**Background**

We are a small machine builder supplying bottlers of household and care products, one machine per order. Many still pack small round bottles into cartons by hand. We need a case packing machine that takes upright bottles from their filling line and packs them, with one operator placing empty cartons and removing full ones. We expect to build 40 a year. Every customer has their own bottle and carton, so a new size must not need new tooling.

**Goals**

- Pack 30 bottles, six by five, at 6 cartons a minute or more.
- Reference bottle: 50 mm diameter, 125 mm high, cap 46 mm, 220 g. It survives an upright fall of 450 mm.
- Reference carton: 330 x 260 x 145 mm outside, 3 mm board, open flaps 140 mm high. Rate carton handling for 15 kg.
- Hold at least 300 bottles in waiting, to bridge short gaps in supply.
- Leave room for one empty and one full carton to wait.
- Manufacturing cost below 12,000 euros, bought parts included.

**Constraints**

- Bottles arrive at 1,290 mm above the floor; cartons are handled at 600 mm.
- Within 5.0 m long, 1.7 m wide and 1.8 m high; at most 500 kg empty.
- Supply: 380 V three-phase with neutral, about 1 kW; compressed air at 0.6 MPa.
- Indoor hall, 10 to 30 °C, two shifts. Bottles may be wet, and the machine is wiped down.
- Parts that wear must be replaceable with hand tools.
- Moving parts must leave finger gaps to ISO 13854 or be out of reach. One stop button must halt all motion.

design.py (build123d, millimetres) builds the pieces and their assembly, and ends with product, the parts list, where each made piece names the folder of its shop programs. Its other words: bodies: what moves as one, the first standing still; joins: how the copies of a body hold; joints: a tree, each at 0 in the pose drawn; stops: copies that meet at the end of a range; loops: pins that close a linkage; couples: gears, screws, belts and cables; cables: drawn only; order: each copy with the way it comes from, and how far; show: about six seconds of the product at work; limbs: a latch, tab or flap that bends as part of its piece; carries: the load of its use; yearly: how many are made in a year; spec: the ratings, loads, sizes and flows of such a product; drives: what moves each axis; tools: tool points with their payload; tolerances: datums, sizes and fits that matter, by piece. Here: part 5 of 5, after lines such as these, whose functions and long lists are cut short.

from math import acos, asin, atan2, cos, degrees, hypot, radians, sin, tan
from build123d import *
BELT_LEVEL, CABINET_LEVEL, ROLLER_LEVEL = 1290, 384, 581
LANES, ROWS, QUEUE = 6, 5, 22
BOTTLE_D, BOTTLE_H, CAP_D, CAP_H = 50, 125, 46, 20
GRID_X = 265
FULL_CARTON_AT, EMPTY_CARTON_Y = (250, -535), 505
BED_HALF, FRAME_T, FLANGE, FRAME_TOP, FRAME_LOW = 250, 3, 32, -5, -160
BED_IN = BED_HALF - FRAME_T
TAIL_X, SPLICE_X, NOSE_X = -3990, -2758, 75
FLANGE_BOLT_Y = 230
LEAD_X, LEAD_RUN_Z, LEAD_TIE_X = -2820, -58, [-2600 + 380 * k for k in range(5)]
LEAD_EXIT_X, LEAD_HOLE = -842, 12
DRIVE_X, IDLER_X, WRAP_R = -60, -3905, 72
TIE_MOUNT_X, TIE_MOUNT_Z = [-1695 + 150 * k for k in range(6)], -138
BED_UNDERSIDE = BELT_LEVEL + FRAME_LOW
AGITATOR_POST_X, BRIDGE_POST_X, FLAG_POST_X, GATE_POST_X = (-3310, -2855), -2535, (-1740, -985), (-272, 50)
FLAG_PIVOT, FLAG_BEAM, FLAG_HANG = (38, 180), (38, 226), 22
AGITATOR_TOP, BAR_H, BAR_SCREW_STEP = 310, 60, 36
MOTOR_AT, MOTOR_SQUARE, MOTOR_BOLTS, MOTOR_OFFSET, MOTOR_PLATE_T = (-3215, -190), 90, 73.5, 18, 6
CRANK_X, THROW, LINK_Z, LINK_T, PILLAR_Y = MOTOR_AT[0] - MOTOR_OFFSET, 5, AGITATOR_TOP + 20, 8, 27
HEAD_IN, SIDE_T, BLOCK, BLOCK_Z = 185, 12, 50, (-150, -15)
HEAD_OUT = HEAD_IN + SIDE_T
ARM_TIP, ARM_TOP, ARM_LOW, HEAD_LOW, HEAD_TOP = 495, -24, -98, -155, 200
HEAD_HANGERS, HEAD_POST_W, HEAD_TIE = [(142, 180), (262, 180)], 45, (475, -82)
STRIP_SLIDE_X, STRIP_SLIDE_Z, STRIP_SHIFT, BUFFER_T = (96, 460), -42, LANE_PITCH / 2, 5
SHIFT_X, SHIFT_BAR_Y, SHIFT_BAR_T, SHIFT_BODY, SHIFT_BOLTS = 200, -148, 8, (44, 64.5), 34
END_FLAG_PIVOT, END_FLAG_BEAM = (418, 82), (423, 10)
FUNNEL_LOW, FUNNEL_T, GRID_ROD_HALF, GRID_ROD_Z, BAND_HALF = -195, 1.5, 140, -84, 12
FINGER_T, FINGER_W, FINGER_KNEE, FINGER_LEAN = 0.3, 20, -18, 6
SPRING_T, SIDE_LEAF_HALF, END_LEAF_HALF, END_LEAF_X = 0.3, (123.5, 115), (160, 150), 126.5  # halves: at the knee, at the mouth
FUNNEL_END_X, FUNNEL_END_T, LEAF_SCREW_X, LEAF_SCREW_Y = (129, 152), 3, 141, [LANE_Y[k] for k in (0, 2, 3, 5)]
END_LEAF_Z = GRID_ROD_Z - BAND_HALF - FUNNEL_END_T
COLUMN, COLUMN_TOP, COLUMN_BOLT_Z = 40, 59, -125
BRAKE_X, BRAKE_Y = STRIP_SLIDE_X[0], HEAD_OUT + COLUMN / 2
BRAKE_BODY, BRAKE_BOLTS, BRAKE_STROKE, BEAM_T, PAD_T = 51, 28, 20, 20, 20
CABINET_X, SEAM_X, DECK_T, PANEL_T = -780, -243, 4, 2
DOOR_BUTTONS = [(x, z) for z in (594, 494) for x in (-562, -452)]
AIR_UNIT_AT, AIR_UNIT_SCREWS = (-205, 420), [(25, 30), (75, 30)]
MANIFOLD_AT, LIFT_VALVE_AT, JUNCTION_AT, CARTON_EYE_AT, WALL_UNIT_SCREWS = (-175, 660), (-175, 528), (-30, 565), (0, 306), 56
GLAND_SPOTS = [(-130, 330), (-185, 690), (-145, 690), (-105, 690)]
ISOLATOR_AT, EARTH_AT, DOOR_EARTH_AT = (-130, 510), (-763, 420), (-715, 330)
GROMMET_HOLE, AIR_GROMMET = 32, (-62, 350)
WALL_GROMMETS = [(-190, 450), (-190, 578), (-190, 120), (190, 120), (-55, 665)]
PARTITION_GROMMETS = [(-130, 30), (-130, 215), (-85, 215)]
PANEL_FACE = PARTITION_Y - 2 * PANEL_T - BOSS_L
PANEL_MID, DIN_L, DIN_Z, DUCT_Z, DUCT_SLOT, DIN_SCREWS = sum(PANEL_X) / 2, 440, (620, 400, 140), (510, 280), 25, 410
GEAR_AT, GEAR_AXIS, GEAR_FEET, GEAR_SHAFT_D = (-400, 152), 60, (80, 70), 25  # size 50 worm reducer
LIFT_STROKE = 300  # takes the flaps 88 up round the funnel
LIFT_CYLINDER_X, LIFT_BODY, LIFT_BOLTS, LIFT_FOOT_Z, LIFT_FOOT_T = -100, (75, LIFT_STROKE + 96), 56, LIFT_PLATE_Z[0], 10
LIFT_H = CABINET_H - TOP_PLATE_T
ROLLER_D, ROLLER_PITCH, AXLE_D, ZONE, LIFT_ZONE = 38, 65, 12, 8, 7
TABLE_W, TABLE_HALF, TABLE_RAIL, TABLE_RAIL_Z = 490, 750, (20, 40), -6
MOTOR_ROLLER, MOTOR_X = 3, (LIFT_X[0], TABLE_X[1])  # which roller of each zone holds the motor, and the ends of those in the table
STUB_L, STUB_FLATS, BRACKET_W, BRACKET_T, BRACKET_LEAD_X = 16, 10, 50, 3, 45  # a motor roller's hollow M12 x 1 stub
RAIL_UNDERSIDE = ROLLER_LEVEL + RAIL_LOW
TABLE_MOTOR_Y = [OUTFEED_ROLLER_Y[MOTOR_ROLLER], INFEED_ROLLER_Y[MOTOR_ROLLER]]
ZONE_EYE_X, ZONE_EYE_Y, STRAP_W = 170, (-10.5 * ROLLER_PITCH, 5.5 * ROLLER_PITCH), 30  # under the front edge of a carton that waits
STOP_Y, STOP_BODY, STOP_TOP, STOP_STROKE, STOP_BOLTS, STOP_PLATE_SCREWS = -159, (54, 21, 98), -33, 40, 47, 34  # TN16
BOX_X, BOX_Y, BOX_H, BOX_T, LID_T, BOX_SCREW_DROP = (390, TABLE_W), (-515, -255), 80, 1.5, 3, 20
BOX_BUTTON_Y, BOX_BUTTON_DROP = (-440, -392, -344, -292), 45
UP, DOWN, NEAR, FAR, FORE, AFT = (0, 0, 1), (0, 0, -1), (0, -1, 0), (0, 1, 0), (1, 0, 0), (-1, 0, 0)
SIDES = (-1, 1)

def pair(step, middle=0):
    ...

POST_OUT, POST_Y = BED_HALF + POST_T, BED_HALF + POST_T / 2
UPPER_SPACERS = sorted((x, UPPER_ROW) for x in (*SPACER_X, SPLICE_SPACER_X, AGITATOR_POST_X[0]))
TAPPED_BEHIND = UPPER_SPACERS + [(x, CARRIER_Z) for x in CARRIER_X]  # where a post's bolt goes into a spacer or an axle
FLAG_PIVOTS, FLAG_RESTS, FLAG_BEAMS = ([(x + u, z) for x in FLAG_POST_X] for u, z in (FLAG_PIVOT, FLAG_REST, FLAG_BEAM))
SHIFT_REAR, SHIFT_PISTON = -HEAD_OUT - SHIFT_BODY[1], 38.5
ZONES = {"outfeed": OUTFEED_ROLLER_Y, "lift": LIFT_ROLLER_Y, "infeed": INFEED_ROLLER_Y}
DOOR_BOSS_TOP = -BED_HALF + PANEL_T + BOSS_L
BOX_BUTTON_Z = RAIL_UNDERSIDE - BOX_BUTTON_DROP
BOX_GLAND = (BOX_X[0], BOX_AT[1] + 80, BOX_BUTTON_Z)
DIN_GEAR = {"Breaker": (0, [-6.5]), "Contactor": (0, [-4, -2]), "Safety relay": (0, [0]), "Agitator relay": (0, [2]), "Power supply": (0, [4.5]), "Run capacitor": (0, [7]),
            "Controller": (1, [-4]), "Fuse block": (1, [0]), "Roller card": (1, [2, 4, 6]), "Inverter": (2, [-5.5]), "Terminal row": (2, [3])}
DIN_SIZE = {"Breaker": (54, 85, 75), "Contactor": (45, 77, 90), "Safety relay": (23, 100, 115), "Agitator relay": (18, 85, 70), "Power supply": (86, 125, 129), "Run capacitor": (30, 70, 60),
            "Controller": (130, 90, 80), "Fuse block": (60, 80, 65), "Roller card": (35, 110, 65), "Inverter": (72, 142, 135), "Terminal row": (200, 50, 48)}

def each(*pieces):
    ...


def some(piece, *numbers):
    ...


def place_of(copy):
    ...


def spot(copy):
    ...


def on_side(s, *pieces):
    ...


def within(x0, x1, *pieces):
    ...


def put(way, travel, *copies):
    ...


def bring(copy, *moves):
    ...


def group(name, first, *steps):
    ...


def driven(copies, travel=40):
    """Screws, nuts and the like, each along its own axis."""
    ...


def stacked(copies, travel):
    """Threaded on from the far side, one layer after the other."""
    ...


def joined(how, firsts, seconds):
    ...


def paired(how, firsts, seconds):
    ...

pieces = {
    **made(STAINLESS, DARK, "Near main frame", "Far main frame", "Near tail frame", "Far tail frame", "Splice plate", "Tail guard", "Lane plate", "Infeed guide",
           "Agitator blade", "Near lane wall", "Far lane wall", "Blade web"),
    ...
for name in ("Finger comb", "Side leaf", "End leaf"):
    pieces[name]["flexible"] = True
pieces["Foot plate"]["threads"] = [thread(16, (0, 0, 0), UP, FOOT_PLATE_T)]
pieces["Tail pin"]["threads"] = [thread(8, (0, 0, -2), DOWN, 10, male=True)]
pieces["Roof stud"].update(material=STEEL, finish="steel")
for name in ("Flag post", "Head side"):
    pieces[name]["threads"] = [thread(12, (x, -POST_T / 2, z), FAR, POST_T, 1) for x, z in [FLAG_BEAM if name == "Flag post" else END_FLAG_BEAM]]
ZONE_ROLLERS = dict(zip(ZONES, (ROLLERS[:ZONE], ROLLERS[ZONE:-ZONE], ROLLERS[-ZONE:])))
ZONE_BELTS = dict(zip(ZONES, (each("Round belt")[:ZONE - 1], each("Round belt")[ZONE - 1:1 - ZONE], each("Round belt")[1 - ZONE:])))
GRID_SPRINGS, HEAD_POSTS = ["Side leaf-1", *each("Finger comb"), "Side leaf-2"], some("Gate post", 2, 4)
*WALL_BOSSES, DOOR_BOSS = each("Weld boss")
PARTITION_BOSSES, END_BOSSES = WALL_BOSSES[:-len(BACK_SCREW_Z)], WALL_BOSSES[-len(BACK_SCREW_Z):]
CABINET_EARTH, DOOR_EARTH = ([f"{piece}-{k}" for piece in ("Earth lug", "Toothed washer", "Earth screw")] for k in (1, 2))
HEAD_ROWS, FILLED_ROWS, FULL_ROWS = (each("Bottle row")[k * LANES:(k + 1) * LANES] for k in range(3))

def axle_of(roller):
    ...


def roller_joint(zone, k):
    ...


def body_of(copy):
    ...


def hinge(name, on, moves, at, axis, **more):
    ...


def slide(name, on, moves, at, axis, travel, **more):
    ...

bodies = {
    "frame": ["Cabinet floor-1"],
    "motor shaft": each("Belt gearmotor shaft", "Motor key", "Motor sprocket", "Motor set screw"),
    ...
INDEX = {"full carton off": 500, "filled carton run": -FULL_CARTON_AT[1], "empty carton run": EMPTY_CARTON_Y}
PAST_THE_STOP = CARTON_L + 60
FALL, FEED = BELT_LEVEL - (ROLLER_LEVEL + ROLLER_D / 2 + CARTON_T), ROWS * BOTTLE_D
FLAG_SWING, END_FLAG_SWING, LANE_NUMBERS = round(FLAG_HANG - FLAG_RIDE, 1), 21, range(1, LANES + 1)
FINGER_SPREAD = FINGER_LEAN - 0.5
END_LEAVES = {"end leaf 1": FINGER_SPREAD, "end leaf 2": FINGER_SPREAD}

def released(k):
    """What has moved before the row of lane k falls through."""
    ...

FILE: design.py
joints = [
    hinge("bottle belt", "frame", "motor shaft", "Motor sprocket-1", FAR),
    hinge("drive shaft", "frame", "drive shaft", "Drive shaft-1", FAR),
    hinge("tail drum", "frame", "tail drum", "Tail axle-1", FAR),
    *(hinge(body_of(roller), "frame", body_of(roller), roller, FAR) for roller in each("Return roller", "Chain carrier")),  # idlers, which the chains' return run turns
    hinge("agitator", "frame", "eccentric", "Agitator gearmotor shaft-1", UP),
    hinge("agitator link", "eccentric", "link", "Eccentric-1", UP),
    slide("agitator blades", "frame", "agitator carriage", "Slide sleeve-1", FAR, pair(2 * THROW + 0.4)),
    slide("lane brake", "frame", "brake beam", "Brake cylinder rod-1", DOWN, (0, BRAKE_STROKE)),
    slide("strip shift", "frame", "strip frame", "Slide sleeve-3", NEAR, (0, STRIP_SHIFT)),
    slide("carton lift", "frame", "lift platform", "Lift cylinder rod-1", UP, (0, LIFT_STROKE), after=INDEX),
    slide("carton stop", "lift platform", "stop blade", "Stop cylinder slide-1", UP, (0, STOP_STROKE)),
    *(hinge(roller_joint(zone, k), "lift platform" if zone == "lift" else "frame", body_of(roller), roller, FORE) for zone in ZONES for k, roller in enumerate(ZONE_ROLLERS[zone])),
    *(slide(run, on, body_of(carton)[:-2], carton, way, (0, INDEX[run]), after=dict(list(INDEX.items())[:k]), loose=True)
      for k, (run, on, way, carton) in enumerate(zip(INDEX, ("frame", "frame", "lift platform"), ((0, -0.8, 0.6), NEAR, NEAR), each("Full carton", "Filled carton", "Empty carton")))),
    *(slide(f"drop {k}", "frame", f"bottle row {k}", f"Bottle row-{k}", DOWN, (0, FALL), after=released(k), holds_by=[f"Riding strip-{k}", f"Bottle row-{k}"], comes_out=True)
      for k in LANE_NUMBERS),
    *(slide(f"feed {k}", "frame", f"bottle queue {k}", f"Bottle queue-{k}", FORE, (0, FEED), after={**released(k), f"drop {k}": FALL}, holds_by="load", lifts_off=True) for k in LANE_NUMBERS),
    *(hinge(f"lane flag {k}", "frame", f"lane flag {k}", f"Lane flag-{k}", NEAR, range=[0, FLAG_SWING], holds_by="load") for k in LANE_NUMBERS),
    *(hinge(f"lane flag {k + LANES}", "frame", f"lane flag {k + LANES}", f"Lane flag-{k + LANES}", NEAR, range=[-FLAG_SWING, 0], after={**released(k), f"drop {k}": FALL, f"feed {k}": FEED}, holds_by="load")
      for k in LANE_NUMBERS),
    *(hinge(f"end flag {k}", "frame", f"end flag {k}", f"End flag-{k}", NEAR, range=[-END_FLAG_SWING, 0], after={**released(k), f"drop {k}": FALL}, holds_by="load") for k in LANE_NUMBERS),
    hinge("door", "frame", "door", "Hinge pin half-1", DOWN, range=[0, 120], after={"door lock": 90}, holds_by="hand"),
    hinge("door lock", "door", "lock handle", "Lock handle-1", NEAR, range=[0, 90], holds_by=["Lock body-1", "Lock handle-1"]),
]

couples = [
    {"follows": "drive shaft", "drive": "bottle belt", "between": ["Motor sprocket-1", "Shaft sprocket-1"], "belt": "Roller chain-1"},
    *({"follows": "tail drum", "drive": "drive shaft", "between": [wheel, sprocket], "belt": chain} for wheel, sprocket, chain in zip(each("Tail wheel"), each("Belt sprocket"), each("Flat-top chain"))),
    *({"follows": roller_joint(zone, k + (k >= MOTOR_ROLLER)), "drive": roller_joint(zone, k + (k < MOTOR_ROLLER)), "belt": belt,
       "between": [ZONE_ROLLERS[zone][k + (k >= MOTOR_ROLLER)], ZONE_ROLLERS[zone][k + (k < MOTOR_ROLLER)]]} for zone in ZONES for k, belt in enumerate(ZONE_BELTS[zone])),
]

# Seams are TIG; the funnel's springs are spot-welded along their bands, the weld nuts projection-welded.
joins = [
    *joined("weld", each("Chain rail"), each("Bed spacer")[:len(UPPER_SPACERS)]),
    *joined("weld", each("Chain rail"), each("Rail stop")),
    *paired("snap", each("Wear strip"), each("Chain rail")),
    *joined("glue", each("Tie mount"), each("Near main frame")),
    ["Shaft key-1", "Drive shaft-1", "press"],  # both keys are tight in P9 keyways, and drawn size for size
    *paired("snap", each("Lead grommet"), each("Near tail frame", "Near main frame", "Motor bracket")),
    *paired("weld", each("Bearing nut"), each("Near main frame") * 2 + each("Far main frame") * 2),
    ["Motor key-1", "Belt gearmotor shaft-1", "press"],
    *joined("press", each("Tail bearing outer ring"), each("Tail tube")),
    *joined("press", each("Tail bearing inner ring"), each("Tail axle")),
    *paired("weld", each("Leg"), each("Leg plate")),
    *paired("weld", each("Leg", "Pedestal post"), each("Foot plate")),
    *paired("weld", each("Leg"), some("Cross tube", 1, 1, 2, 2)),
    *joined("weld", each("Pedestal post"), some("Cross tube", 3, 4)),
    *joined("weld", each("Cabinet floor", "Cabinet roof"), each("Pedestal post", "Cabinet end", "Cabinet partition")),
    *joined("weld", each("Floor beam"), ["Cabinet floor-1", "Pedestal post-2"]),
    *paired("weld", each("Table boss"), each("Pedestal post")),
    *joined("weld", each("Roof stud"), each("Cabinet roof")),
    *joined("weld", each("Door frame"), each("Cabinet floor", "Cabinet roof", "Cabinet end", "Cabinet partition")),
    ["Door gasket-1", "Door frame-1", "glue"],
    [DOOR_BOSS, "Door-1", "weld"],
    *paired("weld", each("Hinge nut", "Valve nut"), each("Cabinet end") * 4 + each("Door") * 4 + each("Front cover") * 6),
    *joined("weld", PARTITION_BOSSES, each("Cabinet partition")),
    *joined("weld", END_BOSSES, each("Cabinet end")),
    *paired("weld", each("Guide stud"), some("Infeed guide", 1, 1, 2, 2)),
    *(join for s, wall in zip(SIDES, ("Near lane wall", "Far lane wall")) for join in joined("press", on_side(s, "Stay stud"), each(wall))),
    *joined("weld", each("Agitator blade"), each("Blade web")),
    *joined("weld", each("Agitator blade", "Carriage plate"), some("Slide sleeve", 1, 2)),
    *joined("weld", each("Riding strip", "Shift bar"), some("Slide sleeve", 3, 4)),
    *paired("snap", each("Slide bush"), some("Slide sleeve", 1, 1, 2, 2, 3, 3, 4, 4)),  # pressed in as well, 0.08 tight
    *paired("glue", each("Buffer"), each("Head side") * 2),
    *joined("press", each("Eccentric bearing outer ring", "Link bearing outer ring"), each("Agitator link")),
    ["Eccentric bearing inner ring-1", "Eccentric-1", "press"],
    *joined("weld", each("Funnel side"), each("Funnel end")),
    *paired("weld", each("Side leaf") + each("Finger comb")[::2], each("Funnel side") + each("Finger comb")[1::2]),
    *(join for s in SIDES for join in joined("press", on_side(s, "Side dowel"), on_side(s, "Head side", "Head block"))),
    *(join for s in SIDES for join in joined("press", on_side(s, "Frame dowel"), on_side(s, "Near main frame", "Far main frame", "Head block"))),
    ["Brake pad-1", "Brake beam-1", "glue"],
    ["Lift foot-1", "Lift plate-1", "weld"],
    *joined("weld", each("Rear platform side", "Front platform side"), each("Lift arm", "Stop carrier")),
    *joined("weld", each("Landing tie"), each("Lift arm") + some("Landing bar", 2, 3)),
    *paired("weld", some("Landing bar", 1, 4), each("Lift arm")),
    *paired("glue", each("Landing pad"), each("Landing bar")),
    *joined("weld", each("Motor bracket", "Sensor strap"), each("Rear table rail")),
    *paired("weld", each("Table leg"), each("Rear table rail", "Front table rail") * 2),
    *paired("weld", each("Table leg"), each("Table foot plate")),
    *joined("weld", some("Table leg", 1, 2), some("Table tie", 1, 2)),
    *joined("weld", some("Table leg", 3, 4), some("Table tie", 3, 4)),
    ["Button box lid-1", "Front table rail-1", "weld"],
    *paired("snap", each("Grommet"), each("Front cover") * len(WALL_GROMMETS) + each("Cabinet partition") * (len(PARTITION_GROMMETS) + 1)),
    *(join for name, (row, slots) in DIN_GEAR.items() for join in joined("snap", each(name), some("DIN rail", row + 1))),
    *joined("rests", FILLED_ROWS, each("Filled carton")),
    *joined("rests", FULL_ROWS, each("Full carton")),
]

INTO_SPACER = [bolt for bolt in each("Post bolt") if (spot(bolt)[0], spot(bolt)[2] - BELT_LEVEL) in TAPPED_BEHIND]
order = [
    # Pedestal
    {"put": ["Cabinet floor-1"]},
    put(FORE, 60, *each("Pedestal post")),
    put(FORE, 60, *some("Cross tube", 3, 4), *each("Table boss")),
    put(DOWN, 30, "Floor beam-1"),
    group("end wall", "Cabinet end-1", put(NEAR, 30, *END_BOSSES), *driven(some("Hinge nut", 1, 2, 3, 4))),
    put(AFT, 60, "@end wall"),
    group("partition", "Cabinet partition-1", put(NEAR, 30, *PARTITION_BOSSES[:-2]), put(FAR, 30, *PARTITION_BOSSES[-2:])),
    put(UP, 760, "@partition"),
    put(NEAR, 60, "Door frame-1"),
    put(UP, 30, "Cabinet roof-1"),
    *driven(each("Roof stud")),
    put(DOWN, 30, *some("Foot plate", 5, 6)),
    *(step for k in (5, 6) for step in (group(f"foot {k}", f"Levelling foot-{k}", put(UP, 80, f"Foot lock nut-{k}")), put(DOWN, 60, f"@foot {k}"))),
    group("lift carriage", "Lift plate-1", put(AFT, 30, "Lift foot-1"), put(AFT, 50, *each("Ball bushing")), *driven(each("Bushing screw")), put(UP, 760, *each("Lift shaft")),
          put(UP, 140, "Lift cylinder-1", "Lift cylinder rod-1"), put(UP, 30, "Lift top plate-1"), *driven(each("Lift top bolt"))),
    put(FAR, 450, "@lift carriage"),
    *driven(each("Lift shaft bolt", "Lift rod bolt")),
    {"put": each("Top plate screw"), "path": [[0, 0, -60], [200, 0, 0]]},
    group("belt drive", "Motor key-1", put(DOWN, 200, "Belt gearmotor-1", "Belt gearmotor shaft-1"), put(FAR, 50, "Motor sprocket-1"), *driven(each("Motor set screw"))),
    put(FAR, 220, "@belt drive"),
    *driven(each("Gearmotor washer")),
    *driven(each("Gearmotor bolt")),
    group("control panel", "Mounting plate-1", put(NEAR, 50, *each("DIN rail", "Wiring duct")), *driven(each("Rail screw")), put(NEAR, 50, *each(*DIN_GEAR))),
    put(NEAR, 250, "@control panel"),
    *driven(each("Panel screw")),
    *(bring(copy, (0, -150, 0), (60, 0, 0), (0, -150, 0)) for copy in CABINET_EARTH),
    *driven(each("Isolator knob") + some("Cable gland", 1, 2, 3, 4), 20),
    *driven(each("Isolator") + some("Gland nut", 1, 2, 3, 4), 32),
    *driven(each("Grommet")[len(WALL_GROMMETS):], 10),
    put(NEAR, 90, "Air service unit-1"),
    *driven(each("Air unit screw", "Pressure gauge", "Regulator knob"), 70),
    group("front cover", "Front cover-1", *driven(each("Valve nut")), *driven(each("Grommet")[:len(WALL_GROMMETS)]), *driven(each("Valve manifold", "Lift valve", "Junction box", "Carton sensor"), 50), *driven(each("Valve screw", "Carton sensor nut"), 60)),
    put(FORE, 60, "@front cover"),
    *driven(each("Front cover screw")),
    put(NEAR, 40, "Door gasket-1"),
    group("door", "Door-1", *driven(some("Hinge nut", 5, 6, 7, 8) + [DOOR_BOSS]), *(put(FAR, 40, copy) for copy in DOOR_EARTH),
          put(AFT, 30, *each("Hinge pin half", "Hinge socket half")), *driven(some("Hinge screw", 5, 6, 7, 8)), put(NEAR, 40, "Lock body-1", "Lock handle-1"), *driven(each("Door button")), *driven(each("Door contact block", "Lock nut")),
          *driven(each("Lock cam")), *driven(each("Cam screw"))),
    bring("@door", (-12, 0, 0), (0, -100, 0)),
    *driven(some("Hinge screw", 1, 2, 3, 4)),
    # Bed
    group("ladder", "Chain rail-1", put(DOWN, 30, *each("Bed spacer")[:len(UPPER_SPACERS)]), put(UP, 30, *each("Chain rail")[1:]), put(FORE, 30, "Rail stop-1"), put(UP, 30, *each("Wear strip"))),
    group("drive shaft", "Drive shaft-1", put(UP, 20, "Shaft key-1"), *stacked(each("Belt sprocket", "Shaft sprocket"), 560), *driven(each("Sprocket set screw"), 60)),
    group("tail drum", "Tail tube-1", *stacked(each("Tail wheel"), 440), *driven(each("Wheel set screw"), 50), put(FAR, 480, "Tail axle-1"),
          *(put((0, s, 0), 60, *on_side(s, "Tail bearing inner ring", "Tail bearing outer ring")) for s in SIDES)),
    *(group(f"leg frame {k}", f"Cross tube-{k}", *(put((0, s, 0), 30, f"Leg-{2 * k - (s < 0)}") for s in SIDES), put(UP, 30, *some("Leg plate", 2 * k - 1, 2 * k)), put(DOWN, 30, *some("Foot plate", 2 * k - 1, 2 * k)),
            put(DOWN, 30, *some("Foot lock nut", 2 * k - 1, 2 * k)), put(DOWN, 80, *some("Levelling foot", 2 * k - 1, 2 * k))) for k in (1, 2)),
    *(group(f"{side} side", f"{side.title()} main frame-1", *driven(on_side(s, "Bearing nut")), put(AFT, 30, f"{side.title()} tail frame-1"),
            put((0, s, 0), 30, *(copy for copy in on_side(s, "Splice plate", "Agitator post", "Bridge post", "Flag post", "Gate post") if copy not in HEAD_POSTS)),
            put((0, s, 0), 30, *on_side(s, "Flange bearing", "Flange bearing inner ring")), *driven([bolt for bolt in on_side(s, "Splice bolt", "Post bolt", "Bearing bolt") if bolt not in INTO_SPACER]),
            *driven(on_side(s, "Splice nut", "Post nut") + (some("Lead grommet", 1, 2) if s < 0 else [])), put(UP, 30, *on_side(s, "Edge strip", "Lead edge strip")),
            *driven(on_side(s, "Edge strip screw", "Tail pin", "Tie mount")), *driven(on_side(s, "Tail pin nut"), 20))
      for side, s in zip(("near", "far"), SIDES)),
    group("bed", "@near side", put(FAR, 60, "@ladder"), put(FAR, 60, *each("Bed spacer")[len(UPPER_SPACERS):]), put(FAR, 60, "@tail drum"), put(NEAR, 20, "Take-up washer-1"),
          *(put(FAR, 60, *carrier) for carrier in zip(each("Chain carrier"), each("Chain carrier axle"))), *driven(on_side(-1, "Spacer bolt", "Take-up bolt") + INTO_SPACER[:len(INTO_SPACER) // 2]),
          put(FAR, 500, *each("Return roller")), put(FAR, 90, "@drive shaft"), put(FAR, 90, "@far side"), put(FAR, 20, "Take-up washer-2"), *driven(on_side(1, "Spacer bolt", "Take-up bolt") + INTO_SPACER[len(INTO_SPACER) // 2:]), *driven(each("Collar screw")),
          put(DOWN, 30, "@leg frame 1"), put(DOWN, 30, "@leg frame 2"), *driven(each("Leg bolt")),
          *({"put": on_side(s, "Leg nut"), "path": [[0, 0, 16], [0, -65 * s, 0], [0, 0, -150]]} for s in SIDES)),
    put(UP, 60, "@bed"),
    *({"put": on_side(s, "Roof nut")[:2], "path": [[0, 0, 20], [0, -65 * s, 0], [0, 0, 200]]} for s in SIDES),
    {"put": within(SEAM_X, NOSE_X, "Roof nut"), "path": [[0, 0, 20], [150, 0, 0]]},
    {"put": each("Roller chain"), "in_place": "threaded"},
    {"put": each("Flat-top chain"), "in_place": "threaded"},
    put(AFT, 260, "Tail guard-1"),
    bring("Leg guard-1", (150, 0, 0), (0, 0, -30)),
    put(DOWN, 30, *each("Drip tray", "Drive guard")),
    *driven(each("Tray screw", "Drive guard screw", "Leg guard screw", "Tail guard screw")),
    # Head
    group("strip frame", "Shift bar-1", put(FAR, 40, *some("Slide sleeve", 3, 4)), *stacked(each("Riding strip"), 340), *driven(some("Slide bush", 5, 6, 7, 8)), put(FAR, 380, *each("Strip rod"))),
    *(group(f"funnel wall {k}", first, put(FAR, 20, second)) for k, (first, second) in enumerate(zip(["Funnel side-1", *GRID_SPRINGS[1::2]], [*GRID_SPRINGS[::2], "Funnel side-2"]))),
    group("funnel", "@funnel wall 0", put(FAR, 40, *some("Grid rod", 1, 2)),
          *(step for k in LANE_NUMBERS for step in (put(FAR, 380, *some("Finger spacer", k, k + LANES)), put(FAR, 380, f"@funnel wall {k}"))),
          put(FORE, 30, "Funnel end-1"), put(AFT, 30, "Funnel end-2"), put(FORE, 40, "End leaf-1"), put(AFT, 40, "End leaf-2"), *driven(each("End leaf screw")),
          *(put((0, s, 0), 30, *on_side(s, "Funnel spacer")) for s in SIDES)),
    *(group(f"head side {k}", f"Head side-{k}", put((0, -s, 0), 20, *on_side(s, "Buffer")), *driven(on_side(s, "Side dowel")), put((0, s, 0), 30, f"Head block-{k}")) for k, s in enumerate(SIDES, 1)),
    group("head", "@head side 1", put(FAR, 30, "@strip frame"), put(FAR, 30, "@funnel"), put(FAR, 30, *each("Head rod", "Head tie"), "Grid rod-3"), *driven(on_side(-1, "Head rod bolt", "Grid rod screw")),
          *stacked(each("Head plate", "Head spacer", "End flag") + within(HEAD_HANGERS[0][0], ARM_TIP, "Lane spacer", "Flag spacer"), 380),
          put(NEAR, 90, "Strip cylinder-1", "Strip cylinder rod-1"), *driven(each("Strip cylinder screw"), 80), *driven(each("Shift bar screw"), 20),
          put(FAR, 30, "@head side 2"), *driven(on_side(1, "Head rod bolt", "Grid rod screw")), put(AFT, 200, *each("Dead plate", "Nose guard")), *driven(each("Dead plate screw", "Nose guard screw")),
          *(put((0, s, 0), 30, *on_side(s, "Brake column")) for s in SIDES), *driven(each("Column bolt", "Lower column bolt"), 80),
          put(UP, 30, *each("Brake cylinder", "Brake cylinder rod")), *driven(each("Brake cylinder screw"), 70)),
    put(FORE, 150, "@head"),
    *driven(each("Frame dowel")),
    *(put((0, s, 0), 30, post) for s, post in zip(SIDES, HEAD_POSTS)),
    *driven(each("Head bolt"), 90),
    {"put": HEAD_ROWS, "path": [[-2 * FEED, 0, 0], [0, 0, 300]]},
    {"put": each("Bottle queue"), "path": [[-FEED, 0, 0], [0, 0, 300]]},
    group("brake beam", "Brake beam-1", put(DOWN, 30, "Brake pad-1")),
    put(UP, 80, "@brake beam"),
    *driven(each("Brake beam screw")),
    # Lane guides, flags and agitator
    *(group(f"{side} wall", f"{side.title()} lane wall-1", put((0, -s, 0), 30, *on_side(s, "Stay stud")), put((0, s, 0), 30, *on_side(s, "Bridge stay", "Flag stay", "Gate stay")), *driven(on_side(s, "Stay nut")))
      for side, s in zip(("near", "far"), SIDES)),
    group("lanes", "@near wall", put(FAR, 120, *each("Hanger rod")), put(NEAR, 100, *on_side(-1, "Bridge spacer")),
          *stacked(each("Lane plate") + within(TAIL_X, NOSE_X, "Lane spacer"), 440), put(FAR, 120, "@far wall"), put(FAR, 100, *on_side(1, "Bridge spacer"))),
    put(UP, 300, "@lanes"),
    *driven(each("Hanger bolt")),
    put(UP, 150, *some("Flag rod", 3, 4)),
    *(step for k, (x, z) in enumerate(FLAG_PIVOTS) for step in (group(f"flags {k + 1}", f"Flag rod-{k + 1}", *stacked(within(x - 1, x + 1, "Lane flag", "Flag spacer", "Flag end spacer"), 520)), put(UP, 200, f"@flags {k + 1}"))),
    *driven(each("Flag rod screw")),
    *driven(each("Beam sensor")),
    *(put(NEAR, 14, reflector) for reflector in each("Reflector")),
    *driven(each("Sensor nut")),
    *(step for k, s in enumerate(SIDES) for step in (group(f"guide {k + 1}", f"Infeed guide-{k + 1}", put((0, s, 0), 30, *on_side(s, "Guide stud")),
                                                          *(put((0, s, 0), 130, *on_side(s, piece)) for piece in ("Guide stay", "Guide stay nut", "Inner guide nut"))),
                                                    bring(f"@guide {k + 1}", (0, -s * 60, 0), (-20, 0, 0), (0, 0, 340)))),
    *driven(each("Outer guide nut"), 60),
    group("agitator", "Agitator blade-1", put(FAR, 80, *some("Slide sleeve", 1, 2)), *stacked(each("Agitator blade")[1:], 280), put(AFT, 60, "Blade web-1"), put(FORE, 90, "Blade web-2"),
          put(UP, 30, "Carriage plate-1"), *driven(some("Slide bush", 1, 2, 3, 4)),
          put(FAR, 480, *each("Agitator rod")), *(put((0, s, 0), 30, *on_side(s, "Agitator side bar")) for s in SIDES), *driven(each("Agitator rod bolt")), put(UP, 80, *each("Agitator cross bar"))),
    put(UP, 340, "@agitator"),
    *driven(each("Cross bar screw")),
    group("agitator drive", "Motor plate-1", put(DOWN, 50, "Agitator gearmotor-1", "Agitator gearmotor shaft-1"), *driven(each("Agitator motor screw")), put(UP, 30, "Eccentric-1"), *driven(each("Eccentric set screw"))),
    put(UP, 200, "@agitator drive"),
    *driven(each("Motor plate screw")),
    put(UP, 60, "Link pillar-1"),
    group("link", "Agitator link-1", put(UP, 20, *each("Eccentric bearing inner ring", "Eccentric bearing outer ring")), put(UP, 20, *each("Link bearing inner ring", "Link bearing outer ring"))),
    put(UP, 30, "@link"),
    *driven(each("Pillar screw"), 70),
    bring("Pillar nut-1", (0, 0, -60), (-150, 0, 0)),
    # Roller table and platform
    *(group(f"table end {k}", f"Table leg-{2 * k - 1}", put(FORE, 30, *some("Table tie", 2 * k - 1, 2 * k)), put(FORE, 30, f"Table leg-{2 * k}"), put(DOWN, 30, *some("Table foot plate", 2 * k - 1, 2 * k))) for k in (1, 2)),
    group("button box", "Button box-1", *driven(each("Box button", "Mode switch", "Emergency stop button") + ["Cable gland-5"]), *(bring(copy, (-15 * s, 0, 0), (0, 0, 90)) for copy, s in [("Gland nut-5", -1), *((c, 1) for c in each("Box contact block"))])),
    group("table", "Rear table rail-1", put(DOWN, 30, "@table end 1"), put(DOWN, 30, "@table end 2"), put(UP, 30, "Front table rail-1"), put(DOWN, 60, *each("Button box lid", "Motor bracket", "Sensor strap")),
          put(DOWN, 30, *each("Table foot nut")), put(DOWN, 50, *each("Table foot")), put(DOWN, 50, "@button box"), *driven(each("Button box screw")),
          *driven(each("Zone sensor") + some("Lead grommet", 3, 4)), *driven(each("Zone sensor nut"))),
    put(FORE, 60, "@table"),
    *driven(each("Table screw")),
    *(put(UP, 60, roller, axle_of(roller)) for roller in ZONE_ROLLERS["outfeed"] + ZONE_ROLLERS["infeed"]),
    *driven(each("Table roller screw")),
    *driven(each("Table motor nut"), 20),
    group("platform", "Rear platform side-1", put(NEAR, 140, "Lift arm-1"), put(FAR, 140, "Lift arm-2"), put(DOWN, 60, *each("Landing tie")), put(FORE, 30, "Stop carrier-1"), put(FORE, 30, "Front platform side-1"),
          put(UP, 80, *each("Landing bar")), put(UP, 40, *each("Landing pad")),
          put(NEAR, 80, "Stop cylinder-1", "Stop cylinder slide-1"), *driven(each("Stop cylinder screw")), put(UP, 60, "Stop blade-1"), *driven(each("Stop blade screw"), 60),
          *(put(UP, 140, roller, axle_of(roller)) for roller in ZONE_ROLLERS["lift"]), *driven(each("Lift roller screw", "Lift motor nut")), put(UP, 60, *each("Carton guide")), *driven(each("Carton guide screw"))),
    bring("@platform", (0, 0, 160), (600, 0, 0)),
    *driven(each("Lift arm screw"), 110),
    {"put": each("Round belt"), "in_place": "threaded"},  # each is stretched over two rollers as these go in
    put(UP, 60, "Infeed fence-1"),
    *driven(each("Fence screw")),
    *driven(each("Fence nut"), 20),
    put(FAR, 30, "Back cover-1"),
    *driven(each("Back cover screw")),
    # Cartons
    *(step for carton, rows in (("Full carton-1", FULL_ROWS), ("Filled carton-1", FILLED_ROWS)) for step in (group(body_of(carton), carton, put(UP, 300, *rows)), bring("@" + body_of(carton), (0, 0, 30), (500, 0, 0)))),
    put(UP, 60, "Empty carton-1"),
]


def route(d, finish, *corners):
    """A cable along straight runs, with bends of 3.2 diameters. A body's name holds for the corners that follow it."""
    body, marks = "frame", []
    for corner in corners:
        if isinstance(corner, str):
            body = corner
        else:
            marks.append((body, Vector(corner)))
    ways = [(b[1] - a[1]).normalized() for a, b in zip(marks, marks[1:])]
    through = [(*marks[0], ways[0])]
    for (body, corner), before, after in zip(marks[1:], ways, ways[1:]):
        tangent = 3.2 * d * tan(radians(before.get_angle(after)) / 2)
        through += [(body, corner - before * tangent, before), (body, corner + after * tangent, after)]
    through.append((*marks[-1], ways[-1]))
    return {"d": d, "finish": finish, "through": [[body, [round(v, 1) for v in point], [round(v, 3) for v in way]] for body, point, way in through]}


def slung(first, second):
    """Two runs on two bodies, with a free loop between them."""
    return {**first, "through": first["through"] + second["through"]}


def in_wall(grommet, across, up, *xs):
    """Points in line with one place in a grommet or gland that looks along x."""
    return [(x, grommet[0] + across, CABINET_LEVEL + grommet[1] + up) for x in xs]


def on_panel(slot, z, h):
    return PANEL_MID + DUCT_SLOT * slot, PANEL_FACE - h, CABINET_LEVEL + z


def terminal(gear, edge, slot, h):
    """A point on the upper (1) or lower (-1) face of a rail-mounted unit."""
    return on_panel(slot, DIN_Z[DIN_GEAR[gear][0]] + edge * DIN_SIZE[gear][1] / 2, h)


def from_duct(duct, up, gear, edge, slot, h):
    return [on_panel(slot, DUCT_Z[duct] + up, h), terminal(gear, edge, slot, h)]


def patch(d, finish, duct, up, h, first, second):
    """From one unit to another through a duct; each is (name, edge, slot)."""
    return route(d, finish, *from_duct(duct, up, *first, h)[::-1], *from_duct(duct, up, *second, h))


def jumper(d, finish, h, first, second):
    """Over the top of the upper row; each is (name, slot)."""
    return route(d, finish, terminal(first[0], 1, first[1], h), on_panel(first[1], OVER_ROW, h), on_panel(second[1], OVER_ROW, h), terminal(second[0], 1, second[1], h))


def round_the_ducts(d, finish, up, h, first, second):
    """From the upper duct to the lower, round their left ends."""
    return route(d, finish, *from_duct(0, up, *first, h)[::-1], *(on_panel(-9.9, z + up, h) for z in DUCT_Z), *from_duct(1, up, *second, h))


def to_terminals(grommet, across, up, slot):
    """From the drives' room through the partition to the terminal row."""
    return [*in_wall(grommet, across, up, SEAM_X + 35, SEAM_X - 45), on_panel(slot, grommet[1] + up, 20), terminal("Terminal row", 1, slot, 20)]


def to_card(k, across, up):
    """From the drives' room through the partition, and up the panel's edge, to a roller's card."""
    slot, h = DIN_GEAR["Roller card"][1][k], 14 + 8 * k
    return [*in_wall(LOW_WAY, across, up, SEAM_X + 35, SEAM_X - 30), on_panel(9.6, LOW_WAY[1] + 40, h), on_panel(9.6, DUCT_Z[1] + 8, h), *from_duct(1, 8, "Roller card", -1, slot, h)]


BLUE, BLACK, GREY, EARTH = "#0878e0 plastic", "black rubber", "grey plastic", "#68b820 plastic"
AIR_WAY, VALVE_WAY, NEAR_WAY, FAR_WAY, JUNCTION_WAY = WALL_GROMMETS
LOW_WAY, SENSOR_WAY, TRUNK_WAY = PARTITION_GROMMETS
OVER_ROW, BEHIND_LIFT = DIN_Z[0] + 88, -115
LOOP_LOW = CABINET_LEVEL - 80  # the platform's tubes and leads hang so low that they stay slack at the top of its stroke
MANIFOLD_Y, MANIFOLD_Z = MANIFOLD_AT[0], CABINET_LEVEL + MANIFOLD_AT[1]
LIFT_VALVE_Z, JUNCTION_Y, JUNCTION_Z = CABINET_LEVEL + LIFT_VALVE_AT[1], JUNCTION_AT[0], CABINET_LEVEL + JUNCTION_AT[1]
AIR_UNIT_END, AIR_UNIT_Z, AIR_HOLE_Z = AIR_UNIT_AT[0] + 110, CABINET_LEVEL + AIR_UNIT_AT[1], CABINET_LEVEL + AIR_GROMMET[1]

STRIP_Z, STRIP_PORT_Y, STOP_FOOT = BELT_LEVEL + STRIP_SLIDE_Z, (SHIFT_REAR + 9, -HEAD_OUT - 9), ROLLER_LEVEL + STOP_TOP - 10 - STOP_BODY[2]
BRAKE_PORT_Y, BRAKE_PORT_Z = BRAKE_Y + COLUMN / 2 + 12, [BELT_LEVEL + COLUMN_TOP + z for z in (9, BRAKE_BODY - 9)]
LIFT_PORT_X, LIFT_PORT_Z = LIFT_CYLINDER_X - LIFT_BODY[0] / 2 - 18, CABINET_LEVEL + LIFT_H - LIFT_BODY[1] + 16
BUTTON_BACK, BOX_BACK = -BED_HALF + PANEL_T + 45, TABLE_W - BOX_T - 45
LEAD_Z, EARTH_LUG = BELT_LEVEL + AGITATOR_TOP + 5, (EARTH_AT[0], PANEL_FACE + PANEL_T - 3, CABINET_LEVEL + EARTH_AT[1] - 20)
DOOR_LUG, AIR_INLET = (DOOR_EARTH_AT[0], DOOR_BOSS_TOP + 3, CABINET_LEVEL + DOOR_EARTH_AT[1] - 20), (AIR_UNIT_AT[0] - 31, -BED_HALF - 30)


def flag_sensor_cable(k):
    x, z, run, gland = FLAG_POST_X[k], BELT_LEVEL + FLAG_BEAM[1], BELT_LEVEL + TIE_MOUNT_Z - 6 - 5 * k, GLAND_SPOTS[2 + k]
    return route(4, BLACK, (x + FLAG_BEAM[0], -POST_OUT - 28, z), (x + FLAG_BEAM[0], -POST_OUT - 48, z), (x + FLAG_BEAM[0], -POST_OUT - 40, z - 60), (x + 29, -BED_HALF - 8, z - 130), (x + 29, -BED_HALF - 8, run),
                 (CABINET_X - 130, -BED_HALF - 8, run), (CABINET_X - 90, -BED_HALF - 8, BED_UNDERSIDE - 20), *in_wall(gland, 0, 0, CABINET_X - 55, CABINET_X + 32 + 8 * k),
                 (CABINET_X + 32 + 8 * k, PANEL_FACE - 46, CABINET_LEVEL + 620), (CABINET_X + 32 + 8 * k, PANEL_FACE - 46, CABINET_LEVEL + 228 + 8 * k),
                 on_panel(k - 0.5, 228 + 8 * k, 20), terminal("Terminal row", 1, k - 0.5, 20))


def air_supply(s, grommet, across, up, valve_z):
    """From the service unit into the pedestal, out again under a valve and up into it, well behind the rising platform."""
    x, y, z = AIR_GROMMET[0] + 5.5 * s, grommet[0] + across, AIR_UNIT_Z + 8 * s
    return route(8, BLUE, (AIR_UNIT_END, -BED_HALF - 32, z), (x, -BED_HALF - 32, z), (x, -BED_HALF - 32, AIR_HOLE_Z - 3), (x, y, AIR_HOLE_Z - 3), *in_wall(grommet, across, up, x, 30), (30, y, valve_z))


def to_junction(d, across, *start):
    return route(d, BLACK, *start, (130, -HEAD_OUT - 12, BED_UNDERSIDE - 12 - across / 2), (56, JUNCTION_Y + across, BED_UNDERSIDE - 50), (40, JUNCTION_Y + across, JUNCTION_Z + 20), (19, JUNCTION_Y + across, JUNCTION_Z + 20))


def out_of_loop(grommet, across, up):
    """From the bottom of a hanging loop up to a grommet, and into the pedestal."""
    return [(80, grommet[0] + across, LOOP_LOW), (26, grommet[0] + across, LOOP_LOW + 40), *in_wall(grommet, across, up, 26, BEHIND_LIFT)]


def from_stop(d, finish, across, up, x):
    """From the stop cylinder, in a loop that lets the platform rise, to the near grommet."""
    return route(d, finish, "lift platform", (x, STOP_Y, STOP_FOOT), (x, STOP_Y, LOOP_LOW + 40), (x - 50, STOP_Y, LOOP_LOW)), out_of_loop(NEAR_WAY, across, up)


def stop_tube(s):
    moving, fixed = from_stop(4, BLUE, 5 * s, -8, GRID_X + 12 * s)
    return slung(moving, route(4, BLUE, *fixed, *in_wall(VALVE_WAY, 5 * s, -8, BEHIND_LIFT, 24), (24, VALVE_WAY[0] + 18 * s, MANIFOLD_Z - 47)))


def from_roller(y, low):
    """A motor roller's lead leaves through its hollow stub, and turns down."""
    return [(MOTOR_X[0] - STUB_L, y, ROLLER_LEVEL), (BRACKET_LEAD_X, y, ROLLER_LEVEL), (BRACKET_LEAD_X, y, low)]


def from_zone_sensor(y, grommet, across, up):
    """Under the rollers to the rear rail, and along it into the pedestal."""
    z = CABINET_LEVEL + grommet[1] + up
    return [(ZONE_EYE_X, y, RAIL_UNDERSIDE - BRACKET_T / 2 - 28), (ZONE_EYE_X, y, z), (34, y, z), *in_wall(grommet, across, up, 34, BEHIND_LIFT - 8)]


# 380 V three-phase and neutral, 6 A: mains cable, isolator, breaker; then three poles of two contactors in series, which the safety relay holds.
#   Belt motor 550 W, 1.6 A: inverter 0.75 kW, cable through the partition's low grommet.
#   Agitator motor 220 V 60 W, 0.7 A: agitator relay and a 4 uF run capacitor, blue lead inside the near frame.
# 24 V, 20 A: power supply, fed from the breaker; 14 A are drawn when all three roller zones start together.
#   Three motor rollers, 2 A each and 4 A at most: 2.5 mm2 through the fourth poles of both contactors to the fuse block, then 5 A and 0.75 mm2 to each card.
#   The controller only signals to the cards; the rollers' Hall encoders share the motor cables.
#   Controller and safety relay: 2.5 mm2 to the terminal row, and from there a 3 A fuse terminal each.
#   Brake, strip, stop and lift valves, 0.13 A each: controller outputs, by the manifold's and the lift valve's cables.
#   Dump valve and contactor coils: the safety relay's outputs. The emergency stop opens both its channels, by the button box's cable, and so cuts belt, agitator, rollers and air.
#   Two lane-flag beams, the carton sensor and both zone sensors: controller inputs, a cable each. End-flag beam, strip and brake reed switches: inputs, by the junction box.
#   Lift and stop reed switches: inputs, a cable each. Door buttons and lamps: inputs and outputs, by the door's loom.
# Earth: the mains cable's core to a boss on the cabinet, on to the terminal row, and from there to the door and with each motor's cable.
#   The lift has one tube, to its rod side, and is never driven down: 300 N of platform and 70 N of carton sink against 170 N of back pressure and 50 N of friction, and close with 150 N.
# Each electric cable holds all the cores of its circuit, out and back, and ends at one point of its unit
cables = [
    # Mains and earth
    route(10, BLACK, (CABINET_X - 60, 900, 5), (CABINET_X - 60, 420, 5), (CABINET_X - 60, 200, CABINET_LEVEL + 100), *in_wall(GLAND_SPOTS[0], 0, 0, CABINET_X - 60, CABINET_X + 43), *in_wall(ISOLATOR_AT, 0, -25, CABINET_X + 43)),
    route(4, EARTH, *in_wall(ISOLATOR_AT, 15, -25, CABINET_X + 22), *in_wall(ISOLATOR_AT, 15, -110, CABINET_X + 22), (*EARTH_LUG[:2], EARTH_LUG[2] - 60), EARTH_LUG),
    route(4, EARTH, EARTH_LUG, (*EARTH_LUG[:2], EARTH_LUG[2] - 25), on_panel(-9, 95, 20), on_panel(-8, 45, 20), on_panel(0, 45, 20), terminal("Terminal row", -1, 0, 20)),
    slung(route(4, EARTH, "door", DOOR_LUG, (*DOOR_LUG[:2], DOOR_LUG[2] - 25), (DOOR_LUG[0], BUTTON_BACK, DOOR_LUG[2] - 60)),
          route(4, EARTH, (DOOR_LUG[0], BUTTON_BACK + 25, CABINET_LEVEL + 90), (DOOR_LUG[0], BUTTON_BACK + 25, CABINET_LEVEL + 26), on_panel(0.5, 26, 32), terminal("Terminal row", -1, 0.5, 32))),
    route(7, BLACK, *in_wall(ISOLATOR_AT, 5, 25, CABINET_X + 40), (CABINET_X + 40, ISOLATOR_AT[0] + 5, CABINET_LEVEL + OVER_ROW), on_panel(-6.5, OVER_ROW, 25), terminal("Breaker", 1, -6.5, 25)),
    patch(6, BLACK, 0, -2, 17, ("Breaker", -1, -6), ("Contactor", -1, -4)),
    jumper(6, BLACK, 17, ("Contactor", -4), ("Contactor", -2)),
    round_the_ducts(6, BLACK, 0, 25, ("Contactor", -1, -2), ("Inverter", 1, -6)),
    patch(4, BLACK, 0, 12, 33, ("Contactor", -1, -2), ("Agitator relay", -1, 2)),
    jumper(5, BLACK, 38, ("Agitator relay", 2), ("Run capacitor", 7)),
    patch(4, BLACK, 0, 6, 33, ("Breaker", -1, -7), ("Power supply", -1, 5)),
    # Motors
    route(9, BLACK, (GEAR_AT[0] - 100, GEAR_AT[1], CABINET_LEVEL + 205), (SEAM_X + 45, GEAR_AT[1], CABINET_LEVEL + 205), *in_wall(LOW_WAY, -5, 0, SEAM_X + 45, SEAM_X - 60), on_panel(-5, LOW_WAY[1], 60), terminal("Inverter", -1, -5, 60)),
    route(7, BLUE, (MOTOR_AT[0] + MOTOR_SQUARE / 2 - 1, MOTOR_AT[1], BELT_LEVEL + 180), (-3060, MOTOR_AT[1], BELT_LEVEL + 180), (-3000, 110, BELT_LEVEL + 180), (-3000, 110, LEAD_Z), (AGITATOR_POST_X[1], 110, LEAD_Z),
          (AGITATOR_POST_X[1], -190, LEAD_Z), (LEAD_X, -FLANGE_BOLT_Y, LEAD_Z), (LEAD_X, -FLANGE_BOLT_Y, BELT_LEVEL + LEAD_RUN_Z),
          *((x, 8.5 - BED_IN, BELT_LEVEL + LEAD_RUN_Z) for x in (LEAD_TIE_X[0] - 40, LEAD_EXIT_X - 80)), *((LEAD_EXIT_X, -FLANGE_BOLT_Y, z) for z in (BELT_LEVEL + LEAD_RUN_Z, BED_UNDERSIDE - 20)),
          *in_wall(GLAND_SPOTS[1], 0, 0, LEAD_EXIT_X, CABINET_X + 60), on_panel(2, OVER_ROW + 14, 70), on_panel(2, OVER_ROW, 25), terminal("Agitator relay", 1, 2, 25)),
    route(4, GREY, *from_roller(TABLE_MOTOR_Y[0], CABINET_LEVEL + NEAR_WAY[1] + 8), *in_wall(NEAR_WAY, -6, 8, BRACKET_LEAD_X, BEHIND_LIFT), *to_card(0, 4, 8)),
    slung(route(4, GREY, "lift platform", *from_roller(0, ROLLER_LEVEL - 85), (260, 0, ROLLER_LEVEL - 85), (260, 0, LOOP_LOW + 40), (220, 40, LOOP_LOW)),
          route(4, GREY, *out_of_loop(FAR_WAY, -5, 0), *to_card(1, 8, 0))),
    route(4, GREY, *from_roller(TABLE_MOTOR_Y[1], CABINET_LEVEL + FAR_WAY[1] + 6), *in_wall(FAR_WAY, 5, 6, BRACKET_LEAD_X, BEHIND_LIFT - 15), *to_card(2, 4, -8)),
    # 24 V inside the cabinet
    patch(7, BLUE, 0, -10, 33, ("Power supply", -1, 3), ("Contactor", -1, -4)),
    jumper(7, BLUE, 56, ("Contactor", -4), ("Contactor", -2)),
    patch(7, BLUE, 0, 0, 36, ("Contactor", -1, -2), ("Fuse block", 1, 0)),
    *(patch(5, BLUE, 1, -14 + 5 * k, 37, ("Fuse block", -1, k - 1), ("Roller card", -1, slot)) for k, slot in enumerate(DIN_GEAR["Roller card"][1])),
    round_the_ducts(7, BLUE, 0, 16, ("Power supply", -1, 4), ("Terminal row", 1, 1)),
    patch(4, BLUE, 1, -6, 28, ("Terminal row", 1, 0), ("Controller", -1, -2)),
    patch(4, BLUE, 0, -6, 33, ("Safety relay", -1, 0), ("Controller", 1, -3)),
    round_the_ducts(4, BLUE, -6, 14, ("Safety relay", -1, 0), ("Terminal row", 1, 2)),
    jumper(3, BLUE, 35, ("Safety relay", 0), ("Contactor", -2)),
    jumper(3, BLUE, 45, ("Safety relay", 0), ("Contactor", -4)),
    patch(3, BLUE, 0, 3, 14, ("Agitator relay", -1, 2), ("Controller", 1, -4)),
    *(patch(4, BLUE, 0, -4 + 5 * k, 22, ("Roller card", 1, slot), ("Controller", 1, -6 + k)) for k, slot in enumerate(DIN_GEAR["Roller card"][1])),
    patch(7, GREY, 1, 0, 33, ("Controller", -1, -3), ("Terminal row", 1, 3)),
    patch(4, GREY, 1, 4, 16, ("Controller", -1, -3), ("Inverter", 1, -5)),
    # Buttons
    slung(route(7, GREY, "door", (DOOR_BUTTONS[0][0] - 15, BUTTON_BACK - 15, CABINET_LEVEL + DOOR_BUTTONS[0][1]), (CABINET_X + 50, BUTTON_BACK - 15, CABINET_LEVEL + DOOR_BUTTONS[0][1]), (CABINET_X + 50, BUTTON_BACK - 15, CABINET_LEVEL + 500)),
          route(7, GREY, (CABINET_X + 50, BUTTON_BACK + 10, CABINET_LEVEL + 100), (CABINET_X + 50, BUTTON_BACK + 10, CABINET_LEVEL + 14), (PANEL_MID - 60, BUTTON_BACK + 10, CABINET_LEVEL + 14), on_panel(1, 14, 20), terminal("Terminal row", -1, 1, 20))),
    *(route(3, BLUE, "door", (a[0], BUTTON_BACK, CABINET_LEVEL + a[1]), (a[0], BUTTON_BACK + 14, CABINET_LEVEL + a[1]), (b[0], BUTTON_BACK + 14, CABINET_LEVEL + b[1]), (b[0], BUTTON_BACK, CABINET_LEVEL + b[1]))
      for a, b in ((DOOR_BUTTONS[i], DOOR_BUTTONS[k]) for i, k in ((0, 1), (1, 3), (3, 2)))),
    route(8, GREY, (BOX_BACK, *BOX_GLAND[1:]), (200, *BOX_GLAND[1:]), *in_wall(NEAR_WAY, 5, 3, 60, BEHIND_LIFT - 25), *to_terminals(SENSOR_WAY, -7, 0, 4)),
    *(route(3, BLUE, (BOX_BACK, a + 5, BOX_BUTTON_Z - 10), (BOX_BACK - 14, a + 5, BOX_BUTTON_Z - 10), (BOX_BACK - 14, b - 5, BOX_BUTTON_Z - 10), (BOX_BACK, b - 5, BOX_BUTTON_Z - 10)) for a, b in zip(BOX_BUTTON_Y, BOX_BUTTON_Y[1:])),
    # Sensors and valves
    flag_sensor_cable(0),
    flag_sensor_cable(1),
    route(4, BLACK, *from_zone_sensor(ZONE_EYE_Y[0], NEAR_WAY, -1, -2), *to_terminals(SENSOR_WAY, 2, 0, 6.5)),
    route(4, BLACK, *from_zone_sensor(ZONE_EYE_Y[1], FAR_WAY, 3, -6), *to_terminals(TRUNK_WAY, -3, -9, 3)),
    route(4, BLACK, (-32, CARTON_EYE_AT[0], CABINET_LEVEL + CARTON_EYE_AT[1] - 4.5), (-32, CARTON_EYE_AT[0], CABINET_LEVEL + 180), (-32, NEAR_WAY[0], CABINET_LEVEL + 180), (BEHIND_LIFT, NEAR_WAY[0], CABINET_LEVEL + 180),
          *to_terminals(SENSOR_WAY, 1, 9, 4.5)),
    route(3, BLACK, (LIFT_CYLINDER_X - 34, 0, LIFT_PORT_Z + 40), (LIFT_PORT_X - 10, 0, LIFT_PORT_Z + 40), (LIFT_PORT_X - 10, -60, LIFT_PORT_Z - 30), *to_terminals(SENSOR_WAY, 8, 4, 5)),
    slung(from_stop(3, BLACK, -8, 0, GRID_X)[0], route(3, BLACK, *from_stop(3, BLACK, -8, 0, GRID_X)[1], *to_terminals(SENSOR_WAY, 8, -4, 5.5))),
    route(4, BLACK, (AIR_UNIT_END, -BED_HALF - 18, AIR_UNIT_Z - 12), (AIR_GROMMET[0], -BED_HALF - 18, AIR_UNIT_Z - 12), (AIR_GROMMET[0], -BED_HALF - 18, AIR_HOLE_Z + 8), (AIR_GROMMET[0], -BED_HALF + 25, AIR_HOLE_Z + 8),
          *to_terminals(SENSOR_WAY, 1, -9, 6)),
    route(6, GREY, (42, VALVE_WAY[0] - 7, MANIFOLD_Z - 15), (66, VALVE_WAY[0] - 7, MANIFOLD_Z - 15), *in_wall(VALVE_WAY, -7, 2, 66, BEHIND_LIFT - 25), *to_terminals(TRUNK_WAY, -7, 0, 2.5)),
    route(4, BLACK, (20, LIFT_VALVE_AT[0] + 36, LIFT_VALVE_Z + 13), (20, LIFT_VALVE_AT[0] + 36, CABINET_LEVEL + VALVE_WAY[1] - 1), *in_wall(VALVE_WAY, 9, -1, 20, BEHIND_LIFT - 35), *to_terminals(TRUNK_WAY, 5, -7, 3.5)),
    route(7, GREY, (19, JUNCTION_WAY[0], JUNCTION_Z - 20), (48, JUNCTION_WAY[0], JUNCTION_Z - 20), *in_wall(JUNCTION_WAY, 0, 0, 48, -28), *in_wall((VALVE_WAY[0], JUNCTION_WAY[1]), 0, 0, -28, BEHIND_LIFT - 45),
          *to_terminals(TRUNK_WAY, 4, 6, 1.5)),
    to_junction(4, 16, (END_FLAG_BEAM[0], -HEAD_OUT - 28, BELT_LEVEL + END_FLAG_BEAM[1]), (END_FLAG_BEAM[0], -HEAD_OUT - 48, BELT_LEVEL + END_FLAG_BEAM[1]), (END_FLAG_BEAM[0] - 40, -HEAD_OUT - 12, BELT_LEVEL + ARM_LOW - 4),
                (280, -HEAD_OUT - 12, BELT_LEVEL + ARM_LOW - 4)),
    to_junction(3, 0, (SHIFT_X, SHIFT_REAR + 30, STRIP_Z - SHIFT_BODY[0] / 2), (SHIFT_X, SHIFT_REAR + 30, STRIP_Z - 70)),
    to_junction(3, -16, (BRAKE_X + COLUMN / 2, -BRAKE_Y, BRAKE_PORT_Z[0] + 15), (BRAKE_X + 34, -BRAKE_Y, BRAKE_PORT_Z[0] + 15), (BRAKE_X + 34, -BRAKE_Y, BED_UNDERSIDE + 30)),
    # Air
    route(10, BLUE, (AIR_INLET[0], 900, 5), (AIR_INLET[0], 420, 5), (AIR_INLET[0], 280, CABINET_LEVEL - 60), (*AIR_INLET, CABINET_LEVEL - 60), (*AIR_INLET, AIR_UNIT_Z - 22)),
    air_supply(-1, VALVE_WAY, 3, 8, MANIFOLD_Z - 47),
    air_supply(1, AIR_WAY, 5.5, -5.5, LIFT_VALVE_Z - 17),
    route(8, BLUE, (30, AIR_WAY[0] - 5.5, LIFT_VALVE_Z - 17), *in_wall(AIR_WAY, -5.5, 5.5, 30, LIFT_PORT_X - 38), (LIFT_PORT_X - 38, 0, LIFT_PORT_Z), (LIFT_PORT_X, 0, LIFT_PORT_Z)),
    stop_tube(-1),
    stop_tube(1),
    *(route(6, BLUE, (x, MANIFOLD_Y - 38, MANIFOLD_Z - 15), (x, -BED_HALF - 12, MANIFOLD_Z - 15), (x + 6, -300 - 8 * k, BED_UNDERSIDE), (x + 35, -312 - 8 * k, STRIP_Z - 35), (x + 75, -298 - 4 * k, STRIP_Z + 18 + 8 * k),
            (SHIFT_X - 50, y, STRIP_Z + 29), (SHIFT_X - 5.5, y, STRIP_Z + 29)) for k, (x, y) in enumerate(zip((30, 18), STRIP_PORT_Y))),
    *(route(6, BLUE, (x, MANIFOLD_Y - 38, MANIFOLD_Z + 15), (x, -BRAKE_PORT_Y - 24, MANIFOLD_Z + 15), (BRAKE_X - 8 * k, -BRAKE_PORT_Y - 24, BED_UNDERSIDE), (BRAKE_X - 8 * k, -BRAKE_PORT_Y - 24, z), (BRAKE_X, -BRAKE_PORT_Y, z))
      for k, (x, z) in enumerate(zip((37, 25), BRAKE_PORT_Z))),
    *(route(6, BLUE, (x, MANIFOLD_Y + 25, MANIFOLD_Z + 47), (x, MANIFOLD_Y + 25, BED_UNDERSIDE - 14), (x, BRAKE_PORT_Y + 24, BED_UNDERSIDE - 14), (BRAKE_X - 8 * k, BRAKE_PORT_Y + 24, BED_UNDERSIDE + 40),
            (BRAKE_X - 8 * k, BRAKE_PORT_Y + 24, z), (BRAKE_X, BRAKE_PORT_Y, z)) for k, (x, z) in enumerate(zip((20, 12), BRAKE_PORT_Z))),
]


def lanes(joint, value, first=0):
    return {f"{joint} {first + k}": value for k in LANE_NUMBERS}


def rolled(distance, *zones):
    return {f"{zone} rollers": round(degrees(2 * distance / ROLLER_D)) for zone in zones}


def fed(distance):
    """The belt brings the queues so far on; the agitator turns twice in one feed."""
    return {**lanes("feed", distance), "bottle belt": round(degrees(distance / WRAP_R)), "agitator": round(720 * distance / FEED)}


product = {
    "name": "Drop-type bottle case packing machine",
    "yearly": 40,
    "pieces": pieces,
    "bodies": bodies,
    "joins": joins,
    "joints": joints,
    "couples": couples,
    "stops": [{"joint": f"lane flag {k + n * LANES}", "at": -n * FLAG_SWING, "between": [f"Lane flag-{k + n * LANES}", f"Flag rod-{3 + n}"]} for n in range(2) for k in LANE_NUMBERS],
    "loops": [{"between": ["link", "agitator carriage"], "at": spot("Link bearing inner ring-1"), "axis": list(UP)}],
    "limbs": [*({"name": f"fingers {k}", "of": comb, "box": [[-GRID_ROD_HALF, -1, FUNNEL_LOW - GRID_ROD_Z - 1], [GRID_ROD_HALF, BOTTLE_D / 2, FINGER_KNEE]], "range": [0, FINGER_SPREAD],
                 "at": list((place_of(comb) * Pos(0, FINGER_T / 2, FINGER_KNEE)).position), "axis": list(AFT if k % 2 else FORE)} for k, comb in enumerate(GRID_SPRINGS, 1)),
              *({"name": name, "of": leaf, "box": [[END_LEAF_X - BOTTLE_D / 2, -HEAD_IN, FUNNEL_LOW - END_LEAF_Z - 1], [FUNNEL_END_X[0], HEAD_IN, -FUNNEL_END_T]], "range": [0, FINGER_SPREAD],
                 "at": list((place_of(leaf) * Pos(END_LEAF_X, 0, -FUNNEL_END_T)).position), "axis": list(way)} for name, leaf, way in zip(END_LEAVES, each("End leaf"), (NEAR, FAR)))],
    "tolerances": {"together": [["Head side", "Head block"], ["Near main frame", "Head block"], ["Far main frame", "Head block"]]},  # the dowels are reamed once the head is set level
    "drives": [
        {"joint": "bottle belt", "by": ["Belt gearmotor-1", "Belt gearmotor shaft-1"], "rated": 70, "peak": 120, "speed": 210},
        {"joint": "agitator", "by": ["Agitator gearmotor-1", "Agitator gearmotor shaft-1"], "rated": 4.5, "peak": 7, "speed": 540},
        {"joint": "lane brake", "by": ["Brake cylinder-1", "Brake cylinder rod-1"], "rated": 240, "peak": 290, "speed": 150},  # one of two like cylinders, which pull 480 together
        {"joint": "strip shift", "by": ["Strip cylinder-1", "Strip cylinder rod-1"], "rated": 410, "peak": 480, "speed": 200},
        {"joint": "carton lift", "by": ["Lift cylinder-1", "Lift cylinder rod-1"], "rated": 1680, "peak": 1680, "speed": 300, "brake": True},  # held by a pilot check valve, not by a brake
        {"joint": "carton stop", "by": ["Stop cylinder-1", "Stop cylinder slide-1"], "rated": 180, "peak": 240, "speed": 200},
        *({"joint": f"{zone} rollers", "by": [axle_of(rollers[MOTOR_ROLLER]), rollers[MOTOR_ROLLER]], "rated": 1.5, "peak": 3, "speed": 600} for zone, rollers in ZONE_ROLLERS.items()),
    ],
    "tools": [{"on": "Lift motor axle-1", "at": [GRID_X, 0, ROLLER_LEVEL], "payload_kg": 15}],
    "carries": [{"on": ZONE_ROLLERS["lift"][1:-1], "newtons": 150}, {"on": each("Flat-top chain"), "newtons": 900}],
    "order": order,
    "cables": cables,
    "show": [
        {"move": {"full carton off": INDEX["full carton off"]}, "seconds": 0.6},
        {"move": {"filled carton run": PAST_THE_STOP, "empty carton run": PAST_THE_STOP, **rolled(PAST_THE_STOP, *ZONES)}, "seconds": 2, "steady": True},
        {"move": {**INDEX, **rolled(INDEX["filled carton run"], "outfeed"), **rolled(EMPTY_CARTON_Y, "lift", "infeed"), "carton stop": STOP_STROKE, "lane brake": BRAKE_STROKE}, "seconds": 0.8, "steady": True},
        {"move": {"carton lift": LIFT_STROKE}, "seconds": 1.1},
        {"move": {"strip shift": STRIP_SHIFT}, "seconds": 0.3},
        {"move": {**lanes("drop", -GRID_ROD_Z - FINGER_KNEE), **lanes("fingers", FINGER_SPREAD), **lanes("fingers", FINGER_SPREAD, LANES), **END_LEAVES}, "seconds": 0.2, "steady": True},
        {"move": lanes("drop", FALL - LIFT_STROKE), "seconds": 0.4, "steady": True},
        {"move": {"carton lift": 0, **lanes("drop", FALL), "strip shift": 0, **lanes("end flag", -END_FLAG_SWING), **lanes("fingers", 0), **lanes("fingers", 0, LANES), **dict.fromkeys(END_LEAVES, 0)}, "seconds": 1.1},
        {"move": {"carton stop": 0, "lane brake": 0}, "seconds": 0.3},
        {"move": fed(FEED - BOTTLE_D / 2), "seconds": 1.3, "steady": True},
        {"move": {**fed(FEED), **lanes("end flag", 0), **lanes("lane flag", -FLAG_SWING, LANES)}, "seconds": 0.3, "steady": True},
    ],
    "spec": {"grams": 385000, "volts": 380, "watts": 1000},
}
